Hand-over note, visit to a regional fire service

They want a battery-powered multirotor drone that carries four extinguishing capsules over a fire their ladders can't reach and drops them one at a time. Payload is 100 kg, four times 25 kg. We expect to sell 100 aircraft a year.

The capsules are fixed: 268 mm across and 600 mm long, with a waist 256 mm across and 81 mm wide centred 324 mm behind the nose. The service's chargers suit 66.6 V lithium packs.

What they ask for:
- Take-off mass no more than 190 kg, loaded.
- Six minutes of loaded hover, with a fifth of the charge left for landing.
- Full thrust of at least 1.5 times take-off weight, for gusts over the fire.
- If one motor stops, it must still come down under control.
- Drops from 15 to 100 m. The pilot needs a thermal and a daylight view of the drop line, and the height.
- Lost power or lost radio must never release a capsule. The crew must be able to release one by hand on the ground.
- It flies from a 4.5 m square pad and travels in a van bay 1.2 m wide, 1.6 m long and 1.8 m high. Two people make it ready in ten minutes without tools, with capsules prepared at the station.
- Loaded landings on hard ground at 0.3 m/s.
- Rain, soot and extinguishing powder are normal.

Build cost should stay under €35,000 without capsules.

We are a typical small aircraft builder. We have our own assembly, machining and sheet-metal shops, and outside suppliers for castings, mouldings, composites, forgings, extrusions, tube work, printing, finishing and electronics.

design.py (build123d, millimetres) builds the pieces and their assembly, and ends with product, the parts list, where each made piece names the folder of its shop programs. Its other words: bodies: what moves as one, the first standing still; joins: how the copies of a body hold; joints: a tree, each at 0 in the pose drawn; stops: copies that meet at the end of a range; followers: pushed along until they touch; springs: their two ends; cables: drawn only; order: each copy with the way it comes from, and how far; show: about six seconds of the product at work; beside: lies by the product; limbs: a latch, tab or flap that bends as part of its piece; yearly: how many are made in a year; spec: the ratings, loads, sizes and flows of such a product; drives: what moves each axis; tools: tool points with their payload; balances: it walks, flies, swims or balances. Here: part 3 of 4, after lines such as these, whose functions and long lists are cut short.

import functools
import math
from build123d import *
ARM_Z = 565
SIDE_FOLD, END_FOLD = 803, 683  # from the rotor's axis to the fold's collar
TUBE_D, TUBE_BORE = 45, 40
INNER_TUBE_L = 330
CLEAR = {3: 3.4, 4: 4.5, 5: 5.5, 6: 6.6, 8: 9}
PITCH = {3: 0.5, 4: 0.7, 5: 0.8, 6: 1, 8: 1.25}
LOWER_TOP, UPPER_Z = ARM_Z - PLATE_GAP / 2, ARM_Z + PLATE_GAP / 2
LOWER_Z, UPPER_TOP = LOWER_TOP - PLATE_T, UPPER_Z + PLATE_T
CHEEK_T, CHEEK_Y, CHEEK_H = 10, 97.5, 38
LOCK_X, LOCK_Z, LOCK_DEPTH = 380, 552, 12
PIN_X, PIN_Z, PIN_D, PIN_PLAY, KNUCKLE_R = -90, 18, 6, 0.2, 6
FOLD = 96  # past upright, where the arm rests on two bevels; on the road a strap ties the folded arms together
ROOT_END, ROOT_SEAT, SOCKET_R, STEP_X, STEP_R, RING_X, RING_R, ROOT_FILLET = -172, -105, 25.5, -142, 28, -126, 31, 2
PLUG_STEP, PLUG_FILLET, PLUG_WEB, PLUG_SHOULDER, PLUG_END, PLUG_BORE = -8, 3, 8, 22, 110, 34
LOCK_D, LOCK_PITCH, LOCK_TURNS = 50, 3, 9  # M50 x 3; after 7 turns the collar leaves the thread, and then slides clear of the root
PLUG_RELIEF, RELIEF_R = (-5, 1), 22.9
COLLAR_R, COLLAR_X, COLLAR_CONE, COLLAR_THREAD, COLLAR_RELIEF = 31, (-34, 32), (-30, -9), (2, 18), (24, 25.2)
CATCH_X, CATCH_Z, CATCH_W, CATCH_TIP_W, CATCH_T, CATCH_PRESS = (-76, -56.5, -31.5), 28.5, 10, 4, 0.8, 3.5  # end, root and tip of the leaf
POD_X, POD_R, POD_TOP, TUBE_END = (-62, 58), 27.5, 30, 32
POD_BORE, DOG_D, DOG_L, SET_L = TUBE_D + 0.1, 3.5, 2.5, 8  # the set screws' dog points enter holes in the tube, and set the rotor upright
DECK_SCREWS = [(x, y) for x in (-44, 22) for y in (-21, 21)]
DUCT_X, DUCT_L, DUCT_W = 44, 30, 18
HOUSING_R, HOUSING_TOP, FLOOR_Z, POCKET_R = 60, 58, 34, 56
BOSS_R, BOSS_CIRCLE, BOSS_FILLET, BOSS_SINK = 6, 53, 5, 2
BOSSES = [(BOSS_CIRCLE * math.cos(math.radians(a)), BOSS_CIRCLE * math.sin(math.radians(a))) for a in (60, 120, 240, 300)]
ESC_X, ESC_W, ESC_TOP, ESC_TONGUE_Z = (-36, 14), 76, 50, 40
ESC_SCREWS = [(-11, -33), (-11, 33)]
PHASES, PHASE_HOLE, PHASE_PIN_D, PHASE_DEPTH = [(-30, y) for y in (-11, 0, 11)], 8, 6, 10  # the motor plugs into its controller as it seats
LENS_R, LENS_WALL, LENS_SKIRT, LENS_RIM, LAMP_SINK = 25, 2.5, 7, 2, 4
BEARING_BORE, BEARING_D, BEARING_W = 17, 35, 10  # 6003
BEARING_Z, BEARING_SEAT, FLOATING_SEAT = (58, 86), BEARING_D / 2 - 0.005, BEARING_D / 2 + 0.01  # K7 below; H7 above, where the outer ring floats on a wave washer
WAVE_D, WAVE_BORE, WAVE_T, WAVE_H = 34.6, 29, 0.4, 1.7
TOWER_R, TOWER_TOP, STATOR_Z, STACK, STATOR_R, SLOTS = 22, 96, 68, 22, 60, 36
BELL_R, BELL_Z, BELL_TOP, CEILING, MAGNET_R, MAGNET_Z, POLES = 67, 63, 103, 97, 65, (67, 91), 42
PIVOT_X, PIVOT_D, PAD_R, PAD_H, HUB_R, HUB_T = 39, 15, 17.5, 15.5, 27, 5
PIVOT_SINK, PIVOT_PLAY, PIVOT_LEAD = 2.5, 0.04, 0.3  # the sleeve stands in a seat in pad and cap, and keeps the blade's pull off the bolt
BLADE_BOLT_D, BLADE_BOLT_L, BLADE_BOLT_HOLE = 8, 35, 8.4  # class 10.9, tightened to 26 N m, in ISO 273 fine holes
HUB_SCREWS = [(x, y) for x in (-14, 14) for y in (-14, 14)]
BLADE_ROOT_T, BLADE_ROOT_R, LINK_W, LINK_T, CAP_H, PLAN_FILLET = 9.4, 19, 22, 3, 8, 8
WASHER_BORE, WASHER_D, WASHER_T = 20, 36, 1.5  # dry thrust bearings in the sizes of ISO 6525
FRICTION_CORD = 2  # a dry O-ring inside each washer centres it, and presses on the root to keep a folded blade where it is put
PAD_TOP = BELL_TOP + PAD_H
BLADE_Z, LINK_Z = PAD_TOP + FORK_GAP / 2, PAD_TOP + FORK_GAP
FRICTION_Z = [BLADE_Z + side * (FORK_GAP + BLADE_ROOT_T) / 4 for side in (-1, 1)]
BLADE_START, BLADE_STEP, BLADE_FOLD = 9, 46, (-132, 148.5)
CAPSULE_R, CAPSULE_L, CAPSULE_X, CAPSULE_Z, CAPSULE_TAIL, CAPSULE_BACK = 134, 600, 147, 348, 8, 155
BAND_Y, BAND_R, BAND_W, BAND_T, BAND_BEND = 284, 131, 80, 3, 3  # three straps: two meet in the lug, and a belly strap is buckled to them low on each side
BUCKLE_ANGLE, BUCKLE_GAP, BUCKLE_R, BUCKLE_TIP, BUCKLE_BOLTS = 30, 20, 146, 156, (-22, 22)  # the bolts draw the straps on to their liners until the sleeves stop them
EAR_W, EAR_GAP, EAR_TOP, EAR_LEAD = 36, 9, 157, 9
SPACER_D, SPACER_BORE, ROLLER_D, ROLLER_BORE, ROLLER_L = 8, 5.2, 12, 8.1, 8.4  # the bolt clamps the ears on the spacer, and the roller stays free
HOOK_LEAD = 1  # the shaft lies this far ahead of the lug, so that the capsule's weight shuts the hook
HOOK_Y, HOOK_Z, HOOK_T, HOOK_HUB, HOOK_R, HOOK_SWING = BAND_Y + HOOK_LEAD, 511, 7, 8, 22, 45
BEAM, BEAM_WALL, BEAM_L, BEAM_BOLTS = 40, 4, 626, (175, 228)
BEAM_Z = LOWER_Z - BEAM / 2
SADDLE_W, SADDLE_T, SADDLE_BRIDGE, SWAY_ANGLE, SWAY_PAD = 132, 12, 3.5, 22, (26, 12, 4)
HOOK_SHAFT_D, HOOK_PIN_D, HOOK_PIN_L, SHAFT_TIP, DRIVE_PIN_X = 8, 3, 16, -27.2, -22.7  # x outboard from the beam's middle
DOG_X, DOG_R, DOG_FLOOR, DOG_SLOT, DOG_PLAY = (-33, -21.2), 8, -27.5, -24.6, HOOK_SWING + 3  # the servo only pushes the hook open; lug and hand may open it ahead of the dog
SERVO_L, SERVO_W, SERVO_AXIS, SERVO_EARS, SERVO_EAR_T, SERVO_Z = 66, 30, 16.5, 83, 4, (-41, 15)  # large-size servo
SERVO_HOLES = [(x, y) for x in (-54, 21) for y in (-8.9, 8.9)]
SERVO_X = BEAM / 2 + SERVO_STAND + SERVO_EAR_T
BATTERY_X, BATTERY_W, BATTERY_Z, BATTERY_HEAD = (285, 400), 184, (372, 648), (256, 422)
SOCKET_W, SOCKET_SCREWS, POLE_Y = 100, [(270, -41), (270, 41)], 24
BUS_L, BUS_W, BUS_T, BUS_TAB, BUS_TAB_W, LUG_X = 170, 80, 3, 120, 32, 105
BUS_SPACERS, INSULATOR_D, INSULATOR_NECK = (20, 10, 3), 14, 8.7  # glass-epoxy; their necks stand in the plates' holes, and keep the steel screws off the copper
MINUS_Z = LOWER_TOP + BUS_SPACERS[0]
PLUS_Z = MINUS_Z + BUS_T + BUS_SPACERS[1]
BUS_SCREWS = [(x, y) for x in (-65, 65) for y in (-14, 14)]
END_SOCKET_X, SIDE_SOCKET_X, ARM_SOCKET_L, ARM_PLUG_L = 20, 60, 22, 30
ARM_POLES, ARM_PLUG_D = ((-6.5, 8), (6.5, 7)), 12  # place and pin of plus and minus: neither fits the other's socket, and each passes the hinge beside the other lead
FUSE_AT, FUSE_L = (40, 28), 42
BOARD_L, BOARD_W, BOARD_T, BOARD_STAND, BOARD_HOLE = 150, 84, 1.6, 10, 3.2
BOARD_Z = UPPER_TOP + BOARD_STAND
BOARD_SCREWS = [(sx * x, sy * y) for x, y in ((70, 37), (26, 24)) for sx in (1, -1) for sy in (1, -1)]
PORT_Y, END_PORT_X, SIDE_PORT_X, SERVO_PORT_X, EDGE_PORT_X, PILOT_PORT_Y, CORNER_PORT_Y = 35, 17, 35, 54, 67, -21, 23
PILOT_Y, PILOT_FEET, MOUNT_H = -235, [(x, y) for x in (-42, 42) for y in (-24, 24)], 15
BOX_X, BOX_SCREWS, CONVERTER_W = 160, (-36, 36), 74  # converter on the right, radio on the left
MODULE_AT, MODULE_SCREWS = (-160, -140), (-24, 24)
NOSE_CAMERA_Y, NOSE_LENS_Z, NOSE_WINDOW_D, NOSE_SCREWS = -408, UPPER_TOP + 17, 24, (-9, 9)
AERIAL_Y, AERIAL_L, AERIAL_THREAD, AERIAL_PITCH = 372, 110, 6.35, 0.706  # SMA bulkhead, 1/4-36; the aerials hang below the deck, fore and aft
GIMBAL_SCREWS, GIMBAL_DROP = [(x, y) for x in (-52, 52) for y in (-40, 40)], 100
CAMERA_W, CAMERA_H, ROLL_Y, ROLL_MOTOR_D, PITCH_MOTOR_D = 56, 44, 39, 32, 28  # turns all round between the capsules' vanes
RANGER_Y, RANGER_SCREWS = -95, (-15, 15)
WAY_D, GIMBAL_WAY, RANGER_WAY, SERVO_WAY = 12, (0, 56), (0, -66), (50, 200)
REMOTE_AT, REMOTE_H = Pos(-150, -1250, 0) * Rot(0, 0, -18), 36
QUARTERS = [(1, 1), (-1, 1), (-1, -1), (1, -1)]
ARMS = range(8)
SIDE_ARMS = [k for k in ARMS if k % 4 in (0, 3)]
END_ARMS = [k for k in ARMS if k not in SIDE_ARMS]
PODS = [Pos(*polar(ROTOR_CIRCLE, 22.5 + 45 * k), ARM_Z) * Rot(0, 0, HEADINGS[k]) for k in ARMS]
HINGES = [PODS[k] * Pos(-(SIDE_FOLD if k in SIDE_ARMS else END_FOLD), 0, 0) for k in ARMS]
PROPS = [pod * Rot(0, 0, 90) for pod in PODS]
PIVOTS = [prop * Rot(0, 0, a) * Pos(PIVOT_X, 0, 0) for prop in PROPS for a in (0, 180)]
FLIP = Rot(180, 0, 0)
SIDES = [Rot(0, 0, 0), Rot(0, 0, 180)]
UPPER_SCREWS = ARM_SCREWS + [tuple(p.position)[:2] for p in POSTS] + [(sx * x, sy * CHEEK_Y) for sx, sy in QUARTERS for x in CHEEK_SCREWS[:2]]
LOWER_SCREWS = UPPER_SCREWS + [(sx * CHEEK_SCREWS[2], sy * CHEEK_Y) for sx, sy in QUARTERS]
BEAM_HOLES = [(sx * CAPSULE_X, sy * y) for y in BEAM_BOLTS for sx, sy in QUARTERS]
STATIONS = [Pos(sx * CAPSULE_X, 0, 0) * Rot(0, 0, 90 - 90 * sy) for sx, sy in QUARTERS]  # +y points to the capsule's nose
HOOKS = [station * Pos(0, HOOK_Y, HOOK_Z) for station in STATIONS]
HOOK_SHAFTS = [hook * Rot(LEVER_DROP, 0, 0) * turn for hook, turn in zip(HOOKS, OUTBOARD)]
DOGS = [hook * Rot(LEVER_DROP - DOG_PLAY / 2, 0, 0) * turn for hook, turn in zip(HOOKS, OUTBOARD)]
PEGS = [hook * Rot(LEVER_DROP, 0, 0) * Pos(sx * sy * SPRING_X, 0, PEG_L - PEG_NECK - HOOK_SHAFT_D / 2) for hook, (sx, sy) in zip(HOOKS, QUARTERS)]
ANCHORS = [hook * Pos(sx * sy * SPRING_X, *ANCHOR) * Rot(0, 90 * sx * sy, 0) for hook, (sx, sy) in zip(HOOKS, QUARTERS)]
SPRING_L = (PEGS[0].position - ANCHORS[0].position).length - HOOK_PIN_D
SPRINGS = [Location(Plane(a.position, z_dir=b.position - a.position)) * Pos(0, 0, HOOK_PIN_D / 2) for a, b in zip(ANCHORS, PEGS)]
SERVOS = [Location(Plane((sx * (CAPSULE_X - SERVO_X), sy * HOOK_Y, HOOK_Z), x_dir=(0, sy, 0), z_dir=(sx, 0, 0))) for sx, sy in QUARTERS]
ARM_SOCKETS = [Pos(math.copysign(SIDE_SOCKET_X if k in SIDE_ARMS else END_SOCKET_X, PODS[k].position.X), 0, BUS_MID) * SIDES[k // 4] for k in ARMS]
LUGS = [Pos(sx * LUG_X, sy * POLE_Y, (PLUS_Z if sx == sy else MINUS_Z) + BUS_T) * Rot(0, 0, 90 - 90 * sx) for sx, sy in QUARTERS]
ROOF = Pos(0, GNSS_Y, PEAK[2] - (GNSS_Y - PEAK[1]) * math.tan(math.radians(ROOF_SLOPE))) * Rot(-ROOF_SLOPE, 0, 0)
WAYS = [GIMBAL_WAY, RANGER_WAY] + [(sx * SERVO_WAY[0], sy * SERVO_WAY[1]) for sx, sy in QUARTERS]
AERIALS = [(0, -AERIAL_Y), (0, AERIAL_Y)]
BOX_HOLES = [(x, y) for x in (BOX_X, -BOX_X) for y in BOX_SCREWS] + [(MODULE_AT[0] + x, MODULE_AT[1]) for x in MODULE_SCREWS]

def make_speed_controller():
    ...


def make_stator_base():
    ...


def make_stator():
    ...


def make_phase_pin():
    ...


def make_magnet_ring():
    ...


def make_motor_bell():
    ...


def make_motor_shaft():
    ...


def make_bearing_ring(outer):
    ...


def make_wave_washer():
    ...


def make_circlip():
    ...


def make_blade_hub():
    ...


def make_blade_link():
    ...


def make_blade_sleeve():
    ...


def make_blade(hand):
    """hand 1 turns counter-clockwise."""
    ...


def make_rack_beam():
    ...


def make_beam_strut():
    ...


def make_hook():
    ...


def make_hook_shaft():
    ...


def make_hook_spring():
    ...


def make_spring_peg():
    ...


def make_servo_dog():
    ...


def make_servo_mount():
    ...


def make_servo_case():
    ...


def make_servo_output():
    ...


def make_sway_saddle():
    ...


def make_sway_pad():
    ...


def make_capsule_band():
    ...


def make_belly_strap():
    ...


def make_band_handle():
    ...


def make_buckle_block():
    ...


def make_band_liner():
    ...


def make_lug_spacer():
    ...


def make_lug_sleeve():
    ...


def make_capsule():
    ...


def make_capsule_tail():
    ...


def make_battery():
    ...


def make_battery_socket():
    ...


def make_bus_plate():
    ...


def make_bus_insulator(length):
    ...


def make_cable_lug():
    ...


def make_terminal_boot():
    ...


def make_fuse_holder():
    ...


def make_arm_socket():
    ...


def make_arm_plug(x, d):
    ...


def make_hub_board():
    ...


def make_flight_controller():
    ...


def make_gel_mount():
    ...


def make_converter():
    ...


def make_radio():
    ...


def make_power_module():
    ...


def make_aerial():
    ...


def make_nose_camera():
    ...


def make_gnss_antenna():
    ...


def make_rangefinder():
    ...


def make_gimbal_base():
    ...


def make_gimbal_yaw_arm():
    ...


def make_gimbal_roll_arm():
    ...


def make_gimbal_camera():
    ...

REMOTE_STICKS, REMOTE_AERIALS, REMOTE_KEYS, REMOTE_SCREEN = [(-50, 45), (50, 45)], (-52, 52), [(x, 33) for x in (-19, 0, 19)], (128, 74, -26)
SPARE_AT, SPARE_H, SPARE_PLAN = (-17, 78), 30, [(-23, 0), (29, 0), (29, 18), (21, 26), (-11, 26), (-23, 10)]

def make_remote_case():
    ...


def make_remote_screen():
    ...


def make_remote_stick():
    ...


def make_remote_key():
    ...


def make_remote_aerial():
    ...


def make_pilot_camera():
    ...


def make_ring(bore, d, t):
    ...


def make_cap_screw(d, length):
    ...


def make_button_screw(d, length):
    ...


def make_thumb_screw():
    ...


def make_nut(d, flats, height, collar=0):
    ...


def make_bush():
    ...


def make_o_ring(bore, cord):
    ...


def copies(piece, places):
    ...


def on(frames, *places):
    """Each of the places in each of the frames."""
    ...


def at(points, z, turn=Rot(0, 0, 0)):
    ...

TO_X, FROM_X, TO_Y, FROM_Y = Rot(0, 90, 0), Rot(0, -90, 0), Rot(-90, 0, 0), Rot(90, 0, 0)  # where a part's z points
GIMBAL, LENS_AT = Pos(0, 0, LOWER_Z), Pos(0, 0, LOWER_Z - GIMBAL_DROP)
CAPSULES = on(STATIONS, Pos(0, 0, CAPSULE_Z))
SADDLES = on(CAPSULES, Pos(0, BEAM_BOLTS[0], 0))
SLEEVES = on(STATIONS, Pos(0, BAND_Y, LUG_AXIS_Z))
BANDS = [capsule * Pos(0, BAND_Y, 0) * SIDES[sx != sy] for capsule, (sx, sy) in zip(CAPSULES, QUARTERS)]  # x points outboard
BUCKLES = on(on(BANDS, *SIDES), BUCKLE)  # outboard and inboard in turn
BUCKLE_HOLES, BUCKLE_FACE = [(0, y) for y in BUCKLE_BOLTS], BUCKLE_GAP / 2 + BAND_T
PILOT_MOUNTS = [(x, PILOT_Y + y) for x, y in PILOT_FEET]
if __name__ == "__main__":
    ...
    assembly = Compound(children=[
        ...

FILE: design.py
        *copies(make_button_screw(5, 12), on(PODS, *at(DECK_SCREWS, FLOOR_Z))),  # Deck screw
        *copies(make_speed_controller(), PODS),  # Speed controller
        *copies(make_button_screw(3, 10), on(PODS, *at(ESC_SCREWS, POD_TOP, FLIP))),  # Controller screw
        *copies(make_stator_base(), PODS),  # Stator base
        *copies(make_cap_screw(5, 30), on(PODS, *at(BOSSES, POD_TOP + BOSS_SINK, FLIP))),  # Motor screw
        *copies(make_stator(), PODS),  # Stator
        *copies(make_phase_pin(), on(PODS, *at(PHASES, 0))),  # Phase pin
        *copies(make_wave_washer(), on(PODS, Pos(0, 0, BEARING_Z[1] - WAVE_H))),  # Wave washer
        *copies(make_bearing_ring(True), on(PODS, *[Pos(0, 0, z) for z in BEARING_Z])),  # Bearing outer ring
        *copies(make_bearing_ring(False), on(PODS, *[Pos(0, 0, z) for z in BEARING_Z])),  # Bearing inner ring
        *copies(make_motor_shaft(), PROPS),  # Motor shaft
        *copies(make_ring(BEARING_BORE + 0.1, 24, CEILING - TOWER_TOP), on(PROPS, Pos(0, 0, TOWER_TOP))),  # Shim
        *copies(make_circlip(), on(PROPS, Pos(0, 0, BEARING_Z[0] - 1))),  # Circlip
        *copies(make_motor_bell(), PROPS),  # Motor bell
        *copies(make_magnet_ring(), PROPS),  # Magnet ring
        *copies(make_blade_hub(), on(PROPS, Pos(0, 0, BELL_TOP))),  # Blade hub
        *copies(make_cap_screw(5, 10), on(PROPS, *at(HUB_SCREWS, BELL_TOP + HUB_T))),  # Hub screw
        *copies(make_blade_sleeve(), on(PIVOTS, Pos(0, 0, PAD_TOP - PIVOT_SINK))),  # Blade sleeve
        *copies(make_o_ring(PIVOT_D, FRICTION_CORD), on(PIVOTS, *[Pos(0, 0, z) for z in FRICTION_Z])),  # Friction ring
        *copies(make_ring(WASHER_BORE, WASHER_D, WASHER_T), on(PIVOTS, Pos(0, 0, PAD_TOP), Pos(0, 0, LINK_Z) * FLIP)),  # Blade washer
        *copies(make_blade(1), on([p for n, p in enumerate(PIVOTS) if n % 4 < 2], Pos(0, 0, BLADE_Z))),  # Blade CCW
        *copies(make_blade(-1), on([p for n, p in enumerate(PIVOTS) if n % 4 > 1], Pos(0, 0, BLADE_Z))),  # Blade CW
        *copies(make_blade_link(), on(PROPS, Pos(0, 0, LINK_Z))),  # Blade link
        *copies(make_button_screw(BLADE_BOLT_D, BLADE_BOLT_L), on(PIVOTS, Pos(0, 0, LINK_Z + CAP_H))),  # Blade bolt

        *copies(make_rack_beam(), on(SIDES, Pos(CAPSULE_X, 0, BEAM_Z))),  # Rack beam
        *copies(make_button_screw(6, 55), at(BEAM_HOLES[:4], LOWER_Z - BEAM - SADDLE_BRIDGE, FLIP)),  # Saddle bolt
        *copies(make_beam_strut(), at(BEAM_HOLES[:4], LOWER_Z - BEAM)),  # Beam strut
        *copies(make_button_screw(6, 12), at(BEAM_HOLES[4:], LOWER_Z - BEAM_WALL, FLIP)),  # Beam bolt
        *copies(make_sway_saddle(), SADDLES),  # Sway saddle
        *copies(make_sway_pad(), on(SADDLES, *[Rot(0, s * SWAY_ANGLE, 0) * Pos(0, 0, CAPSULE_R - 0.5) for s in (1, -1)])),  # Sway pad
        *copies(make_bush(), on(HOOK_SHAFTS, Pos(BEAM / 2, 0, 0) * TO_X, Pos(-BEAM / 2, 0, 0) * FROM_X)),  # Hook bush
        *copies(make_hook_shaft(), HOOK_SHAFTS),  # Hook shaft
        *copies(make_hook(), HOOKS),  # Hook
        *copies(make_ring(1.8, HOOK_PIN_D, HOOK_PIN_L), on(HOOK_SHAFTS, *at([(0, 0), (DRIVE_PIN_X, 0)], -HOOK_PIN_L / 2))),  # Hook pin
        *copies(make_spring_peg(), PEGS + ANCHORS),  # Spring peg
        *copies(make_hook_spring(), SPRINGS),  # Hook spring
        *copies(make_servo_dog(), DOGS),  # Servo dog
        *copies(make_servo_mount(), on(SERVOS, Pos(0, 0, SERVO_EAR_T))),  # Servo mount
        *copies(make_servo_case(), SERVOS),  # Servo case

        *copies(make_servo_output(), on(DOGS, Pos(-SERVO_X, 0, 0) * TO_X)),  # Servo output
        *copies(make_button_screw(4, 35), on(SERVOS, *at(SERVO_HOLES, 0, FLIP))),  # Servo screw
        *copies(make_capsule(), CAPSULES),  # Capsule
        *copies(make_capsule_tail(), CAPSULES),  # Capsule tail
        *copies(make_capsule_band(), on(BANDS, *SIDES)),  # Capsule band
        *copies(make_belly_strap(), BANDS),  # Belly strap
        *copies(make_band_handle(), BANDS),  # Band handle
        *copies(make_band_liner(), on(BANDS, *[Rot(0, angle, 0) for angle in (-120, 120, 0)])),  # Band liner
        *copies(make_buckle_block(), on(BUCKLES[::2], Pos(0, 0, BUCKLE_FACE))),  # Buckle block
        *copies(make_ring(5.3, 10, BUCKLE_GAP), on(BUCKLES, *at(BUCKLE_HOLES, -BUCKLE_GAP / 2))),  # Buckle sleeve
        *copies(make_cap_screw(5, 35), on(BUCKLES, *at(BUCKLE_HOLES, -BUCKLE_FACE, FLIP))),  # Buckle bolt
        *copies(make_nut(5, 8, 4.7, 1.5), on(BUCKLES[1::2], *at(BUCKLE_HOLES, BUCKLE_FACE))),  # Buckle nut
        *copies(make_lug_spacer(), on(SLEEVES, Pos(-EAR_GAP / 2, 0, 0))),  # Lug spacer
        *copies(make_lug_sleeve(), on(SLEEVES, Pos(-ROLLER_L / 2, 0, 0))),  # Lug sleeve
        *copies(make_button_screw(5, 20), on(SLEEVES, Pos(EAR_GAP / 2 + BAND_T, 0, 0) * TO_X)),  # Lug bolt
        *copies(make_nut(5, 8, 4.7), on(SLEEVES, Pos(-EAR_GAP / 2 - BAND_T, 0, 0) * FROM_X)),  # Lug nut

        *copies(make_battery(), SIDES),  # Battery
        *copies(make_thumb_screw(), on(SIDES, *[Pos(LOCK_X, s * (CHEEK_Y + CHEEK_T / 2), LOCK_Z) * turn for s, turn in ((-1, FROM_Y), (1, TO_Y))])),  # Battery lock screw
        *copies(make_battery_socket(), SIDES),  # Battery socket
        *copies(make_button_screw(4, 12), on(SIDES, *at(SOCKET_SCREWS, LOWER_Z, FLIP))),  # Socket screw
        *copies(make_bus_plate(), [Pos(0, 0, MINUS_Z + BUS_T) * FLIP, Pos(0, 0, PLUS_Z)]),  # Bus plate
        *copies(make_bus_insulator(BUS_SPACERS[0]), at(BUS_SCREWS, LOWER_TOP)),  # Long spacer
        *copies(make_bus_insulator(BUS_SPACERS[1]), at(BUS_SCREWS, MINUS_Z + BUS_T)),  # Short spacer
        *copies(make_cap_screw(5, 55), at(BUS_SCREWS, LOWER_Z, FLIP)),  # Bus screw
        *copies(make_ring(CLEAR[5], INSULATOR_D, BUS_SPACERS[2]), at(BUS_SCREWS, PLUS_Z + BUS_T)),  # Top spacer
        *copies(make_ring(5.3, 10, 1), at(BUS_SCREWS, PLUS_Z + BUS_T + BUS_SPACERS[2])),  # Bus washer
        *copies(make_nut(5, 8, 4.7, 1.5), at(BUS_SCREWS, PLUS_Z + BUS_T + BUS_SPACERS[2] + 1)),  # Bus nut
        *copies(make_cable_lug(), LUGS),  # Cable lug
        *copies(make_cap_screw(8, 16), on(LUGS, Pos(0, 0, 3))),  # Terminal bolt
        *copies(make_nut(8, 13, 6.8, 2.4), on(LUGS, Pos(0, 0, -BUS_T) * FLIP)),  # Terminal nut
        *copies(make_terminal_boot(), LUGS),  # Terminal boot
        *copies(make_fuse_holder(), on(SIDES, Pos(*FUSE_AT, PLUS_Z + BUS_T))),  # Fuse holder
        *copies(make_arm_socket(), ARM_SOCKETS),  # Arm socket
        *copies(make_arm_plug(*ARM_POLES[0]), ARM_SOCKETS),  # Arm plug
        *copies(make_arm_plug(*ARM_POLES[1]), ARM_SOCKETS),  # Arm return plug

        Pos(0, 0, BOARD_Z) * make_hub_board(),  # Hub board-1
        *copies(make_nut(3, 5.5, BOARD_STAND), at(BOARD_SCREWS, UPPER_TOP)),  # Board standoff
        *copies(make_button_screw(3, 6), at(BOARD_SCREWS, UPPER_Z, FLIP) + at(BOARD_SCREWS, BOARD_Z + BOARD_T)),  # Board screw
        Pos(0, PILOT_Y, UPPER_TOP + MOUNT_H) * make_flight_controller(),  # Flight controller-1
        *copies(make_gel_mount(), at(PILOT_MOUNTS, UPPER_TOP)),  # Rubber mount
        *copies(make_nut(4, 7, 3.2, 1.8), at(PILOT_MOUNTS, UPPER_Z, FLIP) + at(PILOT_MOUNTS, UPPER_TOP + MOUNT_H + 3)),  # Mount nut
        Pos(BOX_X, 0, UPPER_TOP) * make_converter(),  # Converter-1
        Pos(-BOX_X, 0, UPPER_TOP) * make_radio(),  # Radio-1
        Pos(*MODULE_AT, UPPER_TOP) * make_power_module(),  # Power module-1
        *copies(make_button_screw(4, 8), at(BOX_HOLES, UPPER_Z, FLIP)),  # Unit screw
        *copies(make_aerial(), at(AERIALS, LOWER_Z)),  # Aerial
        *copies(make_nut(AERIAL_THREAD, 9.5, 2.5), at(AERIALS, LOWER_TOP)),  # Aerial nut
        Pos(0, NOSE_CAMERA_Y, UPPER_TOP) * make_nose_camera(),  # Nose camera-1
        *copies(make_button_screw(3, 10), at([(x, NOSE_CAMERA_Y) for x in NOSE_SCREWS], UPPER_Z, FLIP)),  # Camera screw
        *copies(make_button_screw(4, 12), at(GIMBAL_SCREWS, LOWER_Z - 6, FLIP)),  # Gimbal screw
        ROOF * make_gnss_antenna(),  # GNSS antenna-1
        Pos(0, RANGER_Y, LOWER_Z) * make_rangefinder(),  # Rangefinder-1
        *copies(make_button_screw(3, 10), at([(x, RANGER_Y) for x in RANGER_SCREWS], LOWER_TOP)),  # Rangefinder screw
        GIMBAL * make_gimbal_base(),  # Gimbal base-1
        GIMBAL * make_gimbal_yaw_arm(),  # Gimbal yaw arm-1
        LENS_AT * make_gimbal_roll_arm(),  # Gimbal roll arm-1
        LENS_AT * make_gimbal_camera(),  # Gimbal camera-1

        REMOTE_AT * make_remote_case(),  # Remote case-1
        REMOTE_AT * Pos(0, REMOTE_SCREEN[2], REMOTE_H - 2) * make_remote_screen(),  # Remote screen-1
        *copies(make_remote_stick(), on([REMOTE_AT], *at(REMOTE_STICKS, REMOTE_H))),  # Remote stick
        *copies(make_remote_key(), on([REMOTE_AT], *at(REMOTE_KEYS, REMOTE_H))),  # Remote key
        *copies(make_remote_aerial(), on([REMOTE_AT], *[Pos(x, 86, REMOTE_H - 12) * TO_Y for x in REMOTE_AERIALS])),  # Remote aerial
        REMOTE_AT * Pos(*SPARE_AT, 0) * make_pilot_camera(),  # Pilot camera-1
    ])


# ================================================================ the product
RED, GREY, CARBON = "#ee1418 paint", "#8c8e8e paint", "#161618 plastic"
BLACK, SLATE = "#1e1e20 anodised aluminium", "#38383a anodised aluminium"
ABOVE, BELOW = [0, 0, 1], [0, 0, -1]


def names(piece, count, group=0):
    """The copies of a piece, so many to each arm or station, that belong to one of them."""
    return [f"{piece}-{group * count + n + 1}" for n in range(count)]


def each(group, *pieces):
    return [f"{piece}-{group + 1}" for piece in pieces]


def spot(frame, x=0, y=0, z=0):
    return [round(v, 3) for v in (frame * Pos(x, y, z)).position]


def way(frame, x=0, y=0, z=0):
    return [round(v, 6) for v in (frame * Pos(x, y, z)).position - frame.position]


def made(name, material, finish, **more):
    return {name: {"folder": name.lower().replace(" ", "_"), "material": material, "finish": finish, **more}}


def bought(name, what, finish=None, material=None, grams=None, **more):
    return {name: {"bought": what, **{k: v for k, v in dict(finish=finish, material=material, grams=grams).items() if v}, **more}}


def thread(d, start, end, male=False):
    return {"male": male, "d": d, "pitch": {**PITCH, LOCK_D: LOCK_PITCH, AERIAL_THREAD: AERIAL_PITCH}[d], "from": list(start), "to": list(end)}


def carbon_tube(name, length):
    return bought(name, f"roll-wrapped carbon fibre tube {TUBE_D} x {TUBE_BORE}, cut {length} long and drilled", CARBON, "carbon fibre", round(0.52 * length))


def put(items, side, travel, **more):
    return {"put": [items] if isinstance(items, str) else items, "from": side, "travel": travel, **more}


def first(item):
    return {"put": [item]}


def outer_tube(k):
    return f"Long tube-{SIDE_ARMS.index(k) + 1}" if k in SIDE_ARMS else f"Short tube-{END_ARMS.index(k) + 1}"


def blades(k):
    return names("Blade CW" if k % 2 else "Blade CCW", 2, k // 2)


MOTOR = "frameless outrunner motor 120 x 22, 75 KV, 66 V 10 kW, wound stator and magnet ring"
SERVO = "sealed steel-geared servo, large size 66 x 30, 12 V, 10 N m and 5 A at stall"
BLADE = "folding propeller blade 40 inch, carbon fibre on a foam core, with PTFE-lined steel bush, in balanced pairs"
CAPSULE = "dry powder extinguishing capsule 268 x 600 with band waist, 25 kg, sealed unit"
CAMERA = "three-axis gimbal camera, thermal 384 x 288 and 5 MP, brushless motors, 12 V 12 W"
REMOTE = "hand remote 2.4 GHz with 5.5 inch screen and its own battery"
AL5052, AL6061, AL7075 = "aluminium 5052-H32", "aluminium 6061-T6", "aluminium 7075-T6"
PIECES = {
    **made("Lower plate", AL7075, BLACK), **made("Upper plate", AL7075, BLACK), **made("Root block", AL6061, BLACK),
    **made("Post", AL6061, BLACK), **made("Battery cheek", AL6061, BLACK), **made("Canopy", "ABS", RED), **made("Canopy buffer", "rubber EPDM", "black rubber"),
    **made("Skid loop", AL6061, GREY), **made("Skid splice", AL6061, "aluminium"), **made("Skid seat", "aluminium 6063-T6", BLACK),
    **made("Hinge root", AL7075, SLATE), **made("Hinge plug", AL7075, SLATE, threads=[thread(LOCK_D, (PLUG_RELIEF[1], 0, 0), (PLUG_SHOULDER, 0, 0), True)]),
    **made("Lock collar", AL7075, SLATE, threads=[thread(LOCK_D, *[(x, 0, 0) for x in COLLAR_THREAD])]), **made("Tube insert", AL6061, "aluminium"),
    **made("Collar catch", "stainless spring steel 301", "stainless steel"),
    **made("Pod clamp", AL6061, RED), **made("Controller housing", AL6061, RED), **made("Lens", "PC", "#9ccc58 clear plastic"),
    **made("Stator base", AL6061, RED), **made("Motor bell", AL6061, RED), **made("Motor shaft", "stainless steel 303", "stainless steel"),
    **made("Blade hub", AL7075, SLATE), **made("Blade link", AL7075, SLATE), **made("Blade sleeve", "stainless steel 420", "stainless steel"),
    **made("Rack beam", AL6061, BLACK), **made("Beam strut", AL6061, "aluminium"),
    **made("Hook", "alloy steel 42CrMo4", "zinc steel"), **made("Hook shaft", "stainless steel 420", "stainless steel"),
    **made("Hook spring", "stainless steel 304", "stainless steel"), **made("Servo dog", "stainless steel 303", "stainless steel"),
    **made("Servo mount", "PA12", "black plastic"), **made("Sway saddle", AL6061, BLACK), **made("Sway pad", "rubber EPDM", "black rubber"),
    **made("Capsule band", AL5052, GREY), **made("Belly strap", AL5052, GREY), **made("Band handle", AL5052, GREY), **made("Buckle block", AL6061, GREY),
    **made("Lug spacer", "stainless steel 303", "stainless steel"), **made("Lug sleeve", "phosphor bronze", "bronze"),
    **made("Bus plate", "copper", "orange paint"), **made("Hub board", "FR4", "green plastic"),
    **carbon_tube("Inner tube", INNER_TUBE_L), **carbon_tube("Long tube", SIDE_FOLD - PLUG_SHOULDER + TUBE_END), **carbon_tube("Short tube", END_FOLD - PLUG_SHOULDER + TUBE_END),
    **bought("Frame screw", "ISO7380 M5x12"), **bought("Block dowel", "ISO2338 6x12"), **bought("Clinch nut", "CLINCH M6"), **bought("Gimbal nut", "CLINCH M4"),
    **bought("Canopy screw", "ISO7380 M4x16"), **bought("Skid bolt", "ISO7380 M6x50"), **bought("Collar ring", "ORING 45x2"),
    **bought("Hinge pin", "hardened dowel pin ISO 8734, 6 m6 x 40", "ground steel", "hardened steel, 60 HRC", 8.9),
    **bought("Catch screw", "ISO7380 M3x6"), **bought("Pinch screw", "ISO4762 M4x20"), **bought("Deck screw", "ISO7380 M5x12"),
    **bought("Pod set screw", "dog-point set screw ISO 4028 M5 x 8", "blackened steel", "alloy steel 45H", 0.9, threads=[thread(5, (0, 0, 0), (0, 0, DOG_L - SET_L), True)]),
    **bought("Tube rivet", "stainless blind rivet 4 x 10, dome head, for a grip of 5 to 6.5", "stainless steel", "stainless steel 304", 1.5, set=True),
    **bought("Blade CCW", f"{BLADE}, left-hand", CARBON, "carbon fibre", 145), **bought("Blade CW", f"{BLADE}, right-hand", CARBON, "carbon fibre", 145),
    **bought("Controller screw", "ISO7380 M3x10"), **bought("Motor screw", "ISO4762 M5x30"), **bought("Hub screw", "ISO4762 M5x10", "blackened steel"),
    **bought("Bearing outer ring", "BEARING 6003"), **bought("Bearing inner ring", "BEARING 6003"), **bought("Saddle bolt", "ISO7380 M6x55"), **bought("Beam bolt", "ISO7380 M6x12"),
    **bought("Servo screw", "ISO7380 M4x35"), **bought("Lug bolt", "ISO7380 M5x20"), **bought("Lug nut", "ISO4032 M5"), **bought("Socket screw", "ISO7380 M4x12"),
    **bought("Terminal bolt", "ISO4762 M8x16"), **bought("Terminal nut", "ISO7040 M8"), **bought("Board screw", "ISO7380 M3x6"), **bought("Mount nut", "ISO10511 M4"),
    **bought("Unit screw", "ISO7380 M4x8"), **bought("Rangefinder screw", "ISO7380 M3x10"), **bought("Camera screw", "ISO7380 M3x10"), **bought("Gimbal screw", "ISO7380 M4x12"),
    **bought("Lamp", "LED navigation lamp module, green, 12 V 2 W", "white plastic", "FR4", 6),
    **bought("Speed controller", "potted brushless speed controller 80 V 200 A, isolated PWM input, flying leads, with 12 V lamp output", "black plastic", "aluminium", 190,
             threads=[thread(3, (x, y, FLOOR_Z), (x, y, FLOOR_Z + 7)) for x, y in ESC_SCREWS]),
    **bought("Stator", MOTOR, "copper", "electrical steel and copper", 950), **bought("Magnet ring", MOTOR, "steel", "steel and neodymium", 285),
    **bought("Phase pin", "gold-plated bullet contact 6 mm, 200 A, with insulating sleeve", "brass", "copper", 6),
    **bought("Wave washer", "wave spring washer for bearing 6202, 34.6 x 29 x 0.4, 60 N", "bright steel", "spring steel", 0.878, flexible=True),
    **bought("Cable bush", "nylon snap bushing for a 12 mm hole, 3 mm panel", "black plastic", "pa6", 0.4, flexible=True),
    **bought("Shim", "shim ring DIN 988 17 x 24 x 1", "steel", "steel", 1.8),
    **bought("Circlip", "shaft circlip DIN 471 17 x 1, groove 16.2 x 1.1", "blackened spring steel", "spring steel", 0.83, flexible=True),
    **bought("Blade washer", f"dry-running thrust washer {WASHER_BORE} x {WASHER_D} x {WASHER_T}, fibre-filled bearing polymer with PTFE, 80 MPa", "dark grey plastic", "PA6-GF30", 1.5),
    **bought("Friction ring", f"ORING {PIVOT_D}x{FRICTION_CORD}"), **bought("Blade bolt", f"ISO7380 M{BLADE_BOLT_D}x{BLADE_BOLT_L}"),
    **bought("Hook bush", "flanged composite bush 8 x 10 x 5.5, flange 15", "tin-plated steel", "mild steel strip with sintered bronze and PTFE lining", 1.9),
    **bought("Hook pin", "slotted spring pin ISO 8752 3 x 16, heavy duty, 6.32 kN", "oiled spring steel", "spring steel", 0.53, flexible=True),
    **bought("Spring peg", "grooved pin with neck DIN 1469, 3 x 20", "stainless steel", "stainless steel 303", 1.1),
    **bought("Servo case", SERVO, "black plastic", "aluminium", 160), **bought("Servo output", SERVO, "steel", "steel", 3),
    **bought("Band liner", "self-adhesive EPDM sponge tape 75 x 4", "black rubber", "foam", 11),
    **bought("Buckle sleeve", "aluminium round spacer M5 x 20, plain, outside 10", "aluminium", "aluminium", 3), **bought("Buckle bolt", "ISO4762 M5x35"), **bought("Buckle nut", "ISO7040 M5"),
    **bought("Capsule", CAPSULE, "#f41418 plastic", "HDPE", 24500), **bought("Capsule tail", CAPSULE, "#8c8e8e plastic", "HDPE", 500),
    **bought("Battery", "smart lithium flight battery 18S 66.6 V 30 Ah, with protection board, solid-state main switch, fuse and thermistor", "#8c8e8e plastic", "PC-ABS V0", 11800,
             threads=[thread(5, (LOCK_X, s * BATTERY_W / 2, LOCK_Z), (LOCK_X, s * (BATTERY_W / 2 - LOCK_DEPTH), LOCK_Z)) for s in (1, -1)]),
    **bought("Battery lock screw", "knurled thumb screw M5 x 20 with nylon locking patch, head 20 x 4", "blackened steel", "stainless steel 303", 12.2,
             threads=[thread(5, (0, 0, 0), (0, 0, -20), True)]),
    **bought("Battery socket", "touch-proof battery socket, two poles and data contacts, 100 V 350 A, 700 A peak", "black plastic", "PA6-GF30 V0", 150,
             threads=[thread(4, (x, y, LOWER_TOP), (x, y, LOWER_TOP + 11)) for x, y in SOCKET_SCREWS]),
    **bought("Long spacer", "insulating shoulder spacer M5 x 20, outside 14, glass-epoxy G11", "green plastic", "FR4", 5),
    **bought("Short spacer", "insulating shoulder spacer M5 x 10, outside 14, glass-epoxy G11", "green plastic", "FR4", 2.6),
    **bought("Top spacer", "insulating spacer M5 x 3, outside 14, glass-epoxy G11", "green plastic", "FR4", 0.7),
    **bought("Bus screw", "ISO4762 M5x55", "stainless steel"), **bought("Bus washer", "ISO7089 M5", "stainless steel"), **bought("Bus nut", "ISO7040 M5", "stainless steel"),
    **bought("Cable lug", "tinned copper crimp lug 50 mm2, M8", "copper", "copper", 24),
    **bought("Terminal boot", "silicone terminal boot for an M8 lug", "black rubber", "silicone", 14),
    **bought("Fuse holder", "sealed fuse holder with solder tab, and fuse 10 A 125 V DC", "black plastic", "PA6-GF30 V0", 9),
    **bought("Arm socket", "keyed two-pole power socket 100 V 200 A, solder tabs", "#e8b010 plastic", "PA6-GF30 V0", 22),
    **bought("Arm plug", "single-pole power plug 8 mm, 100 V 200 A, latching", "red plastic", "PA6-GF30 V0", 14),
    **bought("Arm return plug", "single-pole power plug 7 mm, 100 V 200 A, latching", "black plastic", "PA6-GF30 V0", 12),
    **bought("Board standoff", "brass board pillar M3, 10 long, tapped through", "brass", "brass", 1.7, threads=[thread(3, (0, 0, 0), (0, 0, BOARD_STAND))]),
    **bought("Flight controller", "flight controller with two inertial units and two barometers, two supply inputs, 14 PWM outputs, CAN, 5 V 5 W", "dark grey paint", "aluminium", 120),
    **bought("Rubber mount", "silicone gel mount 15 x 15 M4, two studs 10 mm, 0.75 N/mm", "white rubber", "silicone", 5,
             threads=[thread(4, (0, 0, 0), (0, 0, -10), True), thread(4, (0, 0, MOUNT_H), (0, 0, MOUNT_H + 10), True)]),
    **bought("Converter", "sealed DC-DC converter 40-90 V to 12 V 25 A, fused", "aluminium", "aluminium", 480, threads=[thread(4, (0, y, 0), (0, y, 7)) for y in BOX_SCREWS]),
    **bought("Radio", "2.4 GHz control and video radio, 12 V 5 W", "black plastic", "aluminium", 85, threads=[thread(4, (0, y, 0), (0, y, 7)) for y in BOX_SCREWS]),
    **bought("Power module", "sealed power module 40-90 V to 5 V 3 A, with pack voltage sense", "black plastic", "aluminium", 45, threads=[thread(4, (x, 0, 0), (x, 0, 7)) for x in MODULE_SCREWS]),
    **bought("Aerial", "2.4 GHz dipole aerial with SMA bulkhead stud", "black plastic", "ABS", 12, threads=[thread(AERIAL_THREAD, (0, 0, 0), (0, 0, 10), True)]),
    **bought("Aerial nut", "SMA bulkhead nut 1/4-36", "brass", "brass", 1, threads=[thread(AERIAL_THREAD, (0, 0, 0), (0, 0, 2.5))]),
    **bought("Nose camera", "sealed wide-angle flight camera, 12 V 2 W", "black plastic", "aluminium", 40, threads=[thread(3, (x, 0, 0), (x, 0, 9)) for x in NOSE_SCREWS]),
    **bought("GNSS antenna", "GNSS receiver with compass, self-adhesive base, 5 V 1 W", "black plastic", "ABS", 35),
    **bought("Rangefinder", "laser rangefinder 100 m, CAN, 12 V 1 W", "black plastic", "ABS", 50, threads=[thread(3, (x, 0, 0), (x, 0, -9)) for x in RANGER_SCREWS]),
    **bought("Gimbal base", CAMERA, "dark grey paint", "aluminium", 150),
    **bought("Gimbal yaw arm", CAMERA, "dark grey paint", "aluminium", 110), **bought("Gimbal roll arm", CAMERA, "dark grey paint", "aluminium", 100),
    **bought("Gimbal camera", CAMERA, "grey paint", "aluminium", 240),
    **bought("Remote case", REMOTE, "#2c343c plastic", "ABS", 440), **bought("Remote screen", REMOTE, "#303c78 plastic", "glass", 36),
    **bought("Remote stick", REMOTE, "black rubber", "ABS", 10), **bought("Remote key", REMOTE, "white plastic", "ABS", 0.2), **bought("Remote aerial", REMOTE, "black plastic", "ABS", 12),
    **bought("Pilot camera", "spare pilot's camera, sold with the remote", "#2c343c plastic", "ABS", 45),
}

bodies, joins, joints, stops, followers, drives, cables, springs, limbs = {"frame": ["Lower plate-1"]}, [], [], [], [], [], [], [], []
beam_steps = {1: [first("Rack beam-1")], -1: [first("Rack beam-2")]}
capsule_steps = []
for k, (sx, sy) in enumerate(QUARTERS):
    n, outboard, inboard, across, against = k + 1, [sx, 0, 0], [-sx, 0, 0], way(STATIONS[k], x=1), way(STATIONS[k], x=-1)
    hook, shaft, spring, peg, dog, servo, output, saddle = each(k, "Hook", "Hook shaft", "Hook spring", "Spring peg", "Servo dog", "Servo case", "Servo output", "Sway saddle")
    capsule, handle, buckle, spacer, sleeve = each(k, "Capsule", "Band handle", "Buckle block", "Lug spacer", "Lug sleeve")
    outer, inner = BUCKLES[2 * k:2 * n]
    straps, liners, buckle_nuts = [*names("Capsule band", 2, k), f"Belly strap-{n}"], names("Band liner", 3, k), names("Buckle nut", 2, k)
    beam, anchor, (pin, drive_pin), bushes, pads = f"Rack beam-{1 if sx > 0 else 2}", f"Spring peg-{n + 4}", names("Hook pin", 2, k), names("Hook bush", 2, k), names("Sway pad", 2, k)
    bodies[f"hook {n}"] = [hook, shaft, pin, drive_pin, peg]
    bodies[f"dog {n}"] = [dog, output]
    bodies[f"capsule {n}"] = [capsule, *straps, *liners, handle, buckle, *buckle_nuts, *names("Buckle sleeve", 4, k), *names("Buckle bolt", 4, k), spacer, sleeve,
                              *each(k, "Capsule tail", "Lug bolt", "Lug nut")]
    joins += [[pin, hook, "press"], *([part, shaft, "press"] for part in (pin, drive_pin, peg)), *([part, beam, "press"] for part in (*bushes, anchor)),
              *([pad, saddle, "glue"] for pad in pads), *([liner, strap, "glue"] for liner, strap in zip(liners, straps)),
              [handle, straps[0], "weld"]]  # TIG fillets across both ends, filler 5356
    # A dropped capsule falls freely
    joints += [{"name": f"release {n}", "type": "hinge", "on": "frame", "moves": f"dog {n}", "at": spot(DOGS[k], x=DOG_X[0]), "axis": against, "range": [0, HOOK_SWING]},
               {"name": f"hook {n}", "type": "hinge", "on": "frame", "moves": f"hook {n}", "at": spot(HOOKS[k]), "axis": against, "range": [0, HOOK_SWING]},
               {"name": f"drop {n}", "type": "slide", "on": "frame", "moves": f"capsule {n}", "at": spot(SLEEVES[k]), "axis": BELOW, "range": [-HOOK_LEAD / 2, CAPSULE_Z - CAPSULE_R], "comes_out": True}]
    followers += [{"joint": f"hook {n}", "between": [drive_pin, dog], "toward": -1}, {"joint": f"drop {n}", "between": [sleeve, hook], "toward": 1}]
    stops += [{"joint": f"hook {n}", "at": 0, "between": [hook, beam]}, {"joint": f"hook {n}", "at": HOOK_SWING, "between": [shaft, "Lower plate-1"]}]
    springs.append({"copy": spring, "from": ["frame", spot(SPRINGS[k])], "to": [f"hook {n}", spot(SPRINGS[k], z=SPRING_L)]})
    drives.append({"joint": f"release {n}", "by": [servo, output], "rated": 3.3, "peak": 10, "speed": 280})
    beam_steps[sx] += [put(bushes[0], outboard, 10), put(bushes[1], inboard, 10), put(anchor, outboard, 20), put(hook, BELOW, 45), put(shaft, outboard, 55),
                       put([pin, drive_pin], way(PEGS[k], z=-1), 45), put(peg, way(PEGS[k], z=1), 20), put(spring, outboard, 15), put(f"Servo mount-{n}", inboard, 15),
                       {"group": f"servo {n}", "steps": [{"put": [servo, output]}, put(dog, outboard, 10)]}, put(f"@servo {n}", inboard, 35), put(names("Servo screw", 4, k), inboard, 40)]
    capsule_steps += [{"group": f"saddle {n}", "steps": [first(saddle), put(pads, BELOW, 30)]},
                      put(f"Beam strut-{n}", BELOW, 45), put(f"@saddle {n}", BELOW, 60), put(f"Saddle bolt-{n}", BELOW, 60),
                      {"group": f"roller {n}", "steps": [first(spacer), put(sleeve, across, 15)]},
                      {"group": f"outer strap {n}", "steps": [first(straps[0]), put(handle, way(BANDS[k], 0.8, 0, 0.6), 20), put(liners[0], way(inner, x=1), 20)]},
                      {"group": f"inner strap {n}", "steps": [first(straps[1]), put(liners[1], way(outer, x=1), 20)]},
                      {"group": f"belly strap {n}", "steps": [first(straps[2]), put(liners[2], ABOVE, 20)]},
                      {"group": f"capsule {n}", "steps": [
                          {"put": [capsule, f"Capsule tail-{n}"]}, put(f"@outer strap {n}", way(inner, x=-1), 100), put(f"@inner strap {n}", way(outer, x=-1), 100),
                          put(f"@roller {n}", ABOVE, 20), put(f"Lug bolt-{n}", across, 30), put(f"Lug nut-{n}", against, 15), put(f"@belly strap {n}", BELOW, 100),
                          put(names("Buckle sleeve", 2, 2 * k), way(outer, x=1), 25), put(buckle, way(outer, x=1), 25), put(names("Buckle bolt", 2, 2 * k), way(outer, z=-1), 45),
                          put(names("Buckle sleeve", 2, 2 * k + 1), way(inner, x=1), 25), put(names("Buckle bolt", 2, 2 * k + 1), way(inner, z=-1), 45), put(buckle_nuts, way(inner, z=1), 15)]}]

bodies.update({"camera yaw": ["Gimbal yaw arm-1"], "camera roll": ["Gimbal roll arm-1"], "camera": ["Gimbal camera-1"]})
joints += [{"name": "camera yaw", "type": "hinge", "on": "frame", "moves": "camera yaw", "at": spot(GIMBAL, z=-36), "axis": ABOVE, "range": [-150, 150]},
           {"name": "camera roll", "type": "hinge", "on": "camera yaw", "moves": "camera roll", "at": spot(LENS_AT, y=ROLL_Y), "axis": [0, 1, 0], "range": [-45, 45]},
           {"name": "camera pitch", "type": "hinge", "on": "camera roll", "moves": "camera", "at": spot(LENS_AT), "axis": [-1, 0, 0], "range": [-110, 60]}]
drives += [{"joint": "camera yaw", "by": ["Gimbal base-1", "Gimbal yaw arm-1"], "rated": 0.1, "peak": 0.2, "speed": 30},
           {"joint": "camera roll", "by": ["Gimbal yaw arm-1", "Gimbal roll arm-1"], "rated": 0.1, "peak": 0.2, "speed": 30},
           {"joint": "camera pitch", "by": ["Gimbal roll arm-1", "Gimbal camera-1"], "rated": 0.05, "peak": 0.1, "speed": 30}]

arm_steps = []
for k in ARMS:
    n, pod, hinge = k + 1, PODS[k], HINGES[k]
    out, back, left, right = way(pod, x=1), way(pod, x=-1), way(pod, y=1), way(pod, y=-1)
    root, plug, collar, clamp, base, stator, magnets, bell, shaft = each(k, "Hinge root", "Hinge plug", "Lock collar", "Pod clamp", "Stator base", "Stator", "Magnet ring", "Motor bell", "Motor shaft")
    block, inner, outer, end_insert, catch, ring = f"Root block-{n}", f"Inner tube-{n}", outer_tube(k), *each(k, "Tube insert", "Collar catch", "Collar ring")
    outer_rings, inner_rings, washers = names("Bearing outer ring", 2, k), names("Bearing inner ring", 2, k), names("Blade washer", 4, k)
    blade_sleeves, friction_rings = names("Blade sleeve", 2, k), names("Friction ring", 4, k)
    rivets, phase_pins, set_screws = names("Tube rivet", 5, k), names("Phase pin", 3, k), names("Pod set screw", 4, k)
    bodies[f"arm {n}"] = [plug, catch, outer, end_insert, clamp, base, stator, *outer_rings, *rivets[3:], *phase_pins, *set_screws, *each(k, "Wave washer", "Lens", "Lamp", "Controller housing", "Speed controller"),
                          *(c for piece, count in (("Catch screw", 2), ("Pinch screw", 2), ("Deck screw", 4), ("Controller screw", 2), ("Motor screw", 4)) for c in names(piece, count, k))]
    bodies[f"collar {n}"] = [collar, ring]
    bodies[f"rotor {n}"] = [bell, magnets, shaft, *inner_rings, *washers, *each(k, "Shim", "Circlip", "Blade hub", "Blade link"), *names("Hub screw", 4, k), *names("Blade bolt", 2, k),
                            *blade_sleeves, *friction_rings]
    joins += [[root, inner, "glue"], [block, inner, "glue"], [plug, outer, "glue"], [end_insert, outer, "glue"], [clamp, outer, "clamp"], [f"Hinge pin-{n}", root, "press"],
              *([dowel, block, "press"] for dowel in names("Block dowel", 2, k) + names("Block dowel", 2, k + 8)),
              [f"Lens-{n}", clamp, "glue"], [f"Lamp-{n}", clamp, "glue"], [stator, base, "glue"], [magnets, bell, "glue"], [shaft, bell, "press"], [f"Circlip-{n}", shaft, "snap"],
              [outer_rings[0], base, "press"], *([bore, shaft, "press"] for bore in inner_rings), *([pin, stator, "solder"] for pin in phase_pins),
              *([rivet, stack, "stake"] for rivet, stack in zip(rivets, (block, root, root, outer, outer))),
              *([pole, f"Arm socket-{n}", "press"] for pole in each(k, "Arm plug", "Arm return plug")),  # pushed in by hand, and held by their own latches
              *([f"Arm socket-{n}", plate, "solder"] for plate in names("Bus plate", 2))]
    joints += [{"name": f"fold {n}", "type": "hinge", "on": "frame", "moves": f"arm {n}", "at": spot(hinge, PIN_X, 0, PIN_Z), "axis": right, "range": [0, FOLD],
                "after": {f"catch {n}": CATCH_PRESS, f"lock {n}": 360 * LOCK_TURNS}},  # open, the collar locks it; folded, it leans on its stop
               {"name": f"lock {n}", "type": "screw", "on": f"arm {n}", "moves": f"collar {n}", "at": spot(hinge, sum(COLLAR_THREAD) / 2), "axis": out, "pitch": LOCK_PITCH, "range": [0, 360 * LOCK_TURNS],
                "after": {f"catch {n}": CATCH_PRESS}, "comes_out": True},
               {"name": f"rotor {n}", "type": "hinge", "on": f"arm {n}", "moves": f"rotor {n}", "at": spot(pod, z=BELL_TOP), "axis": BELOW if k % 2 else ABOVE}]
    limbs.append({"name": f"catch {n}", "of": catch, "box": [[CATCH_X[1], -CATCH_W, -1], [CATCH_X[2] + 1, CATCH_W, 2]],
                  "at": spot(hinge, CATCH_X[1], 0, CATCH_Z + CATCH_T / 2), "axis": left, "range": [0, CATCH_PRESS]})
    stops += [{"joint": f"fold {n}", "at": angle, "between": [plug, root]} for angle in (0, FOLD)]
    drives.append({"joint": f"rotor {n}", "by": [stator, magnets], "rated": 13, "peak": 22, "speed": 23400})
    for m, blade in enumerate(blades(k)):
        name = f"blade {n}{'ab'[m]}"
        bodies[name] = [blade]
        joints.append({"name": name, "type": "hinge", "on": f"rotor {n}", "moves": name, "at": spot(PIVOTS[2 * k + m], z=BLADE_Z), "axis": BELOW if k % 2 else ABOVE,
                       "range": list(BLADE_FOLD), "holds_by": [friction_rings[2 * m], blade]})
    arm_steps += [
        {"group": f"bell {n}", "steps": [first(bell), put(shaft, ABOVE, 60), put(magnets, BELOW, 45), put(f"Shim-{n}", BELOW, 50), put([outer_rings[1], inner_rings[1]], BELOW, 50)]},
        {"group": f"stator {n}", "steps": [first(stator), put(phase_pins, BELOW, 10)]},
        {"group": f"motor {n}", "steps": [first(base), put([outer_rings[0], inner_rings[0]], BELOW, 20), put(f"Wave washer-{n}", ABOVE, 20), put(f"@stator {n}", ABOVE, 60),
                                          put(f"@bell {n}", ABOVE, 50), put(f"Circlip-{n}", BELOW, 10)]},
        {"group": f"collar {n}", "steps": [first(collar), put(ring, out, 10)]},
        # the controller's leads are led down the duct and through the tubes as the pod goes on; the lamp closes the bore last
        {"group": f"pod {n}", "steps": [first(clamp), put(f"Controller housing-{n}", ABOVE, 10), put(names("Deck screw", 4, k), ABOVE, 40), put(f"Speed controller-{n}", ABOVE, 30),
                                        put(names("Controller screw", 2, k), BELOW, 15), put(f"@motor {n}", ABOVE, 25), put(names("Motor screw", 4, k), BELOW, 35)]},
        {"group": f"arm {n}", "steps": [first(root), put(inner, back, 90), put(block, back, 140), put(rivets[:2], left, 20), put(rivets[2], right, 20), put(plug, ABOVE, 65),
                                        put(f"Hinge pin-{n}", left, 60), put(outer, out, 100), put(end_insert, out, 140), put(f"@collar {n}", out, 900),
                                        put(catch, ABOVE, 20), put(names("Catch screw", 2, k), ABOVE, 15),
                                        put(rivets[3], left, 20), put(rivets[4], right, 20), put(f"@pod {n}", out, 100), put(set_screws[:2], left, 10), put(set_screws[2:], right, 10),
                                        put(names("Pinch screw", 2, k), right, 25), put(f"Lamp-{n}", out, 10), put(f"Lens-{n}", out, 10),
                                        put(names("Block dowel", 2, k), BELOW, 15), put(names("Block dowel", 2, k + 8), ABOVE, 15)]}]

joins += [[nut, "Lower plate-1", "press"] for nut in names("Clinch nut", 16) + names("Gimbal nut", 4)] + [["GNSS antenna-1", "Canopy-1", "glue"]]
joins += [[holder, "Bus plate-2", "solder"] for holder in names("Fuse holder", 2)]
joins += [[buffer, "Canopy-1", "glue"] for buffer in names("Canopy buffer", 4)] + [[bush, "Lower plate-1", "snap"] for bush in names("Cable bush", len(WAYS))]


def lead(d, colour, *points):
    """A cable through (body, frame, place, direction)."""
    cables.append({"d": d, "finish": f"{colour} rubber", "through": [[body, spot(frame, *place), way(frame, *heading)] for body, frame, place, heading in points]})


def loom(d, colour, *points):
    """A cable inside the frame, through (place, direction)."""
    lead(d, colour, *[("frame", Pos(), place, heading) for place, heading in points])


PORT_Z = BOARD_Z + BOARD_T

# Each arm's leads run in an aramid sleeve, with 45 of slack for the fold lying in the outer tube; they are drawn bare and taut
for k in ARMS:
    arm, pod, hinge, socket = f"arm {k + 1}", PODS[k], HINGES[k], ARM_SOCKETS[k]
    mouth, plug_end, hand = ROOT_SEAT - INNER_TUBE_L, BUS_W / 2 + 1 + ARM_SOCKET_L + ARM_PLUG_L, SIDES[k // 4]
    for (x, _), y, colour in zip(ARM_POLES, (4.4, -4.4), ("red", "black")):
        lead(8, colour, ("frame", socket, (x, plug_end, 0), (0, 1, 0)), ("frame", socket, (x, plug_end + 62, 1), (0, 1, 0)), ("frame", hinge, (mouth, y, -2), (1, 0, 0)),
             ("frame", hinge, (ROOT_SEAT, y, -2), (1, 0, 0)), (arm, hinge, (PLUG_STEP, y, -2), (1, 0, 0)), (arm, pod, (DUCT_X - 32, y, -2), (1, 0, 0)), (arm, pod, (DUCT_X, y, POD_TOP), (0, 0, 1)),
             (arm, pod, (DUCT_X, y, ESC_TONGUE_Z), (0, 0, 1)))
    x = math.copysign(SIDE_PORT_X if k in SIDE_ARMS else END_PORT_X, (hand * socket).position.X)
    lead(3, "grey", ("frame", hand, (x, PORT_Y, PORT_Z), (0, 0, 1)), ("frame", hand, (x, PORT_Y + 18, PORT_Z + 20), (0, 1, 0)), ("frame", hand, (x, 145, ARM_Z + 14), (0, 1, -0.2)),
         ("frame", hinge, (mouth, 0, 6), (1, 0, 0)), ("frame", hinge, (ROOT_SEAT, 0, 6), (1, 0, 0)), (arm, hinge, (PLUG_STEP, 0, 6), (1, 0, 0)), (arm, pod, (-40, 0, 6), (1, 0, 0)),
         (arm, pod, (DUCT_X - 22, 11, 3), (1, 0, 0)), (arm, pod, (DUCT_X, 11, POD_TOP - 4), (0, 0, 1)), (arm, pod, (DUCT_X, 11, ESC_TONGUE_Z), (0, 0, 1)))
    lead(2, "grey", (arm, pod, (POD_X[1] - LAMP_SINK, -11, 4), (-1, 0, 0)), (arm, pod, (DUCT_X + 2, -11, 16), (0, 0, 1)), (arm, pod, (DUCT_X + 2, -11, ESC_TONGUE_Z), (0, 0, 1)))
for (sx, sy), lug, servo in zip(QUARTERS, LUGS, SERVOS):
    loom(13, "red" if sx == sy else "black", (spot(lug, 36, 0, 7.2), (sx, 0, 0)), ((sx * BATTERY_HEAD[0], sy * POLE_Y, LOWER_TOP + 20), (sx, 0, 0)))
    loom(4, "orange", (spot(servo, SERVO_AXIS - SERVO_L, 0, -34), (0, -sy, 0)), ((sx * SERVO_WAY[0], sy * SERVO_WAY[1], LOWER_Z), (0, 0, 1)),
         ((sx * SERVO_WAY[0], sy * 160, UPPER_TOP), (0, -sy, 0.8)), ((sx * SERVO_PORT_X, sy * (PORT_Y + 20), PORT_Z + 24), (0, -sy, 0)), ((sx * SERVO_PORT_X, sy * PORT_Y, PORT_Z), (0, 0, -1)))
for side in SIDES:  # each pack's data lead
    lead(3, "grey", *[("frame", side, place, heading) for place, heading in (
        ((BATTERY_HEAD[0], 0, LOWER_TOP + 30), (-1, 0, 0)), ((200, -30, ARM_Z + 12), (-1, -1, 0)), ((130, -72, ARM_Z + 12), (-1, 0, 0)), ((66, -70, UPPER_TOP), (0, 0.3, 1)),
        ((EDGE_PORT_X, -CORNER_PORT_Y - 18, PORT_Z + 28), (0, 1, 0)), ((EDGE_PORT_X, -CORNER_PORT_Y, PORT_Z), (0, 0, -1)))])
for s, ends in ((1, [((BOX_X - 10, 50, UPPER_TOP + 10), (0, -1, 0)), ((BOX_X - 10, -50, UPPER_TOP + 10), (0, 1, 0))]),  # bus to converter, and to power module
                (-1, [((MODULE_AT[0] + x, MODULE_AT[1] + 15, UPPER_TOP + 7), (0, -1, 0)) for x in (-10, 10)])):
    loom(3, "red", ((s * FUSE_AT[0], s * (FUSE_AT[1] + FUSE_L), PLUS_Z + BUS_T + 6), (0, s, 0)), ((s * 68, s * 86, UPPER_Z), (s * 0.4, 0, 1)), ((s * 110, s * 84, UPPER_TOP + 14), (s, 0, 0)), ends[0])
    loom(3, "black", ((s * 79, -BUS_W / 2, MINUS_Z + BUS_T / 2), (0, -1, 0)), ((s * 78, -66, ARM_Z + 10), (0, -0.7, 1)), ((s * 70, -94, UPPER_Z), (s * 0.3, -0.3, 1)),
         ((s * 110, -96, UPPER_TOP + 14), (s, 0, 0)), ends[1])
loom(4, "black", ((MODULE_AT[0], MODULE_AT[1] - 15, UPPER_TOP + 7), (0, -1, 0)), ((-90, PILOT_Y, UPPER_TOP + MOUNT_H + 10), (1, 0, 0)), ((-33, PILOT_Y, UPPER_TOP + MOUNT_H + 10), (1, 0, 0)))
for s, d, flank in ((1, 6, CONVERTER_W / 2), (-1, 4, 23)):  # converter and radio to the hub
    loom(d, "black", ((s * (BOX_X - flank), 0, UPPER_TOP + 12), (-s, 0, 0)), ((s * (EDGE_PORT_X + 20), 0, PORT_Z + 24), (-s, 0, 0)), ((s * EDGE_PORT_X, 0, PORT_Z), (0, 0, -1)))
for s in (1, -1):  # radio to its aerials
    loom(3, "black", ((-BOX_X - 10, s * 53, UPPER_TOP + 9), (0, s, 0)), ((-112, s * 115, UPPER_TOP + 24), (0.3, s, 0)), ((-95, s * 270, UPPER_TOP + 14), (0.5, s, 0)),
         ((-12, s * 362, UPPER_Z), (0.5, s * 0.5, -1)), ((0, s * AERIAL_Y, LOWER_Z + 10), (0, 0, -1)))
loom(4, "black", ((0, NOSE_CAMERA_Y + 12, UPPER_TOP + 24), (0, 1, 0)), ((-70, -285, UPPER_TOP + 22), (-0.5, 1, 0)), ((-88, -70, PORT_Z + 24), (0.1, 1, 0)),
     ((-EDGE_PORT_X, -CORNER_PORT_Y, PORT_Z), (0, 0, -1)))
loom(4, "black", ((0, 40, LOWER_Z - 21), (0, 1, 0)), ((*GIMBAL_WAY, LOWER_Z - 4), (0, 0, 1)), ((*GIMBAL_WAY, UPPER_TOP), (0, 0, 1)), ((0, PORT_Y + 13, PORT_Z + 20), (0, -1, 0)), ((0, PORT_Y, PORT_Z), (0, 0, -1)))
loom(3, "grey", ((0, RANGER_Y + 17, LOWER_Z - 14), (0, 1, 0)), ((*RANGER_WAY, LOWER_Z - 2), (0, 0, 1)), ((*RANGER_WAY, UPPER_TOP), (0, 0, 1)), ((0, -PORT_Y - 15, PORT_Z + 16), (0, 1, 0)),
     ((0, -PORT_Y, PORT_Z), (0, 0, -1)))
loom(7, "grey", ((0, PILOT_PORT_Y, PORT_Z), (0, 0, 1)), ((0, PILOT_PORT_Y - 32, PORT_Z + 34), (0, -1, 0)), ((0, PILOT_Y + 31, UPPER_TOP + MOUNT_H + 10), (0, -1, 0)))
loom(4, "black", ((0, PILOT_Y - 15, UPPER_TOP + MOUNT_H + 20), (0, 0, 1)), (spot(ROOF), way(ROOF, z=1)))

FRAME_SCREWS = names("Frame screw", len(LOWER_SCREWS) + len(UPPER_SCREWS))
order = [
    first("Lower plate-1"), put(names("Clinch nut", 16) + names("Gimbal nut", 4), ABOVE, 10), put(names("Cable bush", len(WAYS)), ABOVE, 10),
    put(names("Aerial", 2), BELOW, 15), put(names("Aerial nut", 2), ABOVE, 15),
    put("Rangefinder-1", BELOW, 20), put(names("Rangefinder screw", 2), ABOVE, 15), put(names("Battery socket", 2), ABOVE, 10), put(names("Socket screw", 4), BELOW, 15),
    {"group": "bus", "steps": [first("Bus plate-1"), put(names("Short spacer", 4), ABOVE, 10), put("Bus plate-2", ABOVE, 10), put(names("Arm socket", 4), [0, 1, 0], 20),
                               put(names("Arm socket", 4, 1), [0, -1, 0], 20), put(names("Fuse holder", 2), ABOVE, 15),
                               put(names("Cable lug", 4), ABOVE, 30), put(names("Terminal bolt", 4), ABOVE, 35), put(names("Terminal nut", 4), BELOW, 30),
                               *(put(f"Terminal boot-{k + 1}", way(lug, x=1), 60) for k, lug in enumerate(LUGS))]},
    put(names("Long spacer", 4), ABOVE, 25), put("@bus", ABOVE, 40), put(names("Bus screw", 4), BELOW, 50),
    *(put(names(piece, 4), ABOVE, 20) for piece in ("Top spacer", "Bus washer", "Bus nut")),
    put(names("Post", 4) + names("Battery cheek", 4), ABOVE, 70), *arm_steps, *(put(f"@arm {k + 1}", ABOVE, 70) for k in ARMS), put(FRAME_SCREWS[:len(LOWER_SCREWS)], BELOW, 15),
    *(put(names("Arm plug", 4, half) + names("Arm return plug", 4, half), way(side, y=1), 20) for half, side in enumerate(SIDES)),
    {"group": "deck", "steps": [first("Upper plate-1"), put(names("Board standoff", 8) + names("Rubber mount", 4) + ["Converter-1", "Radio-1", "Power module-1", "Nose camera-1"], ABOVE, 30),
                                put(names("Board screw", 8) + names("Mount nut", 4) + names("Unit screw", len(BOX_HOLES)) + names("Camera screw", 2), BELOW, 15),
                                put(["Hub board-1", "Flight controller-1"], ABOVE, 70),
                                put(names("Board screw", 8, 1) + names("Mount nut", 4, 1), ABOVE, 30)]},
    put("@deck", ABOVE, 30), put(FRAME_SCREWS[len(LOWER_SCREWS):], ABOVE, 15),
    {"group": "skids", "steps": [first("Skid loop-1"), put(names("Skid splice", 2), [-1, 0, 0], 170), put("Skid loop-2", [-1, 0, 0], 170)]},
    put(names("Skid seat", 2), BELOW, 20), put("@skids", BELOW, 30), put(names("Skid bolt", 8), BELOW, 55),
    {"group": "right rack", "steps": beam_steps[1]}, {"group": "left rack", "steps": beam_steps[-1]}, put("@right rack", BELOW, 60), put("@left rack", BELOW, 60),
    put(names("Beam bolt", 4), BELOW, 55), *capsule_steps,
    put(["Gimbal base-1", "Gimbal yaw arm-1", "Gimbal roll arm-1", "Gimbal camera-1"], BELOW, 20), put(names("Gimbal screw", 4), BELOW, 15),
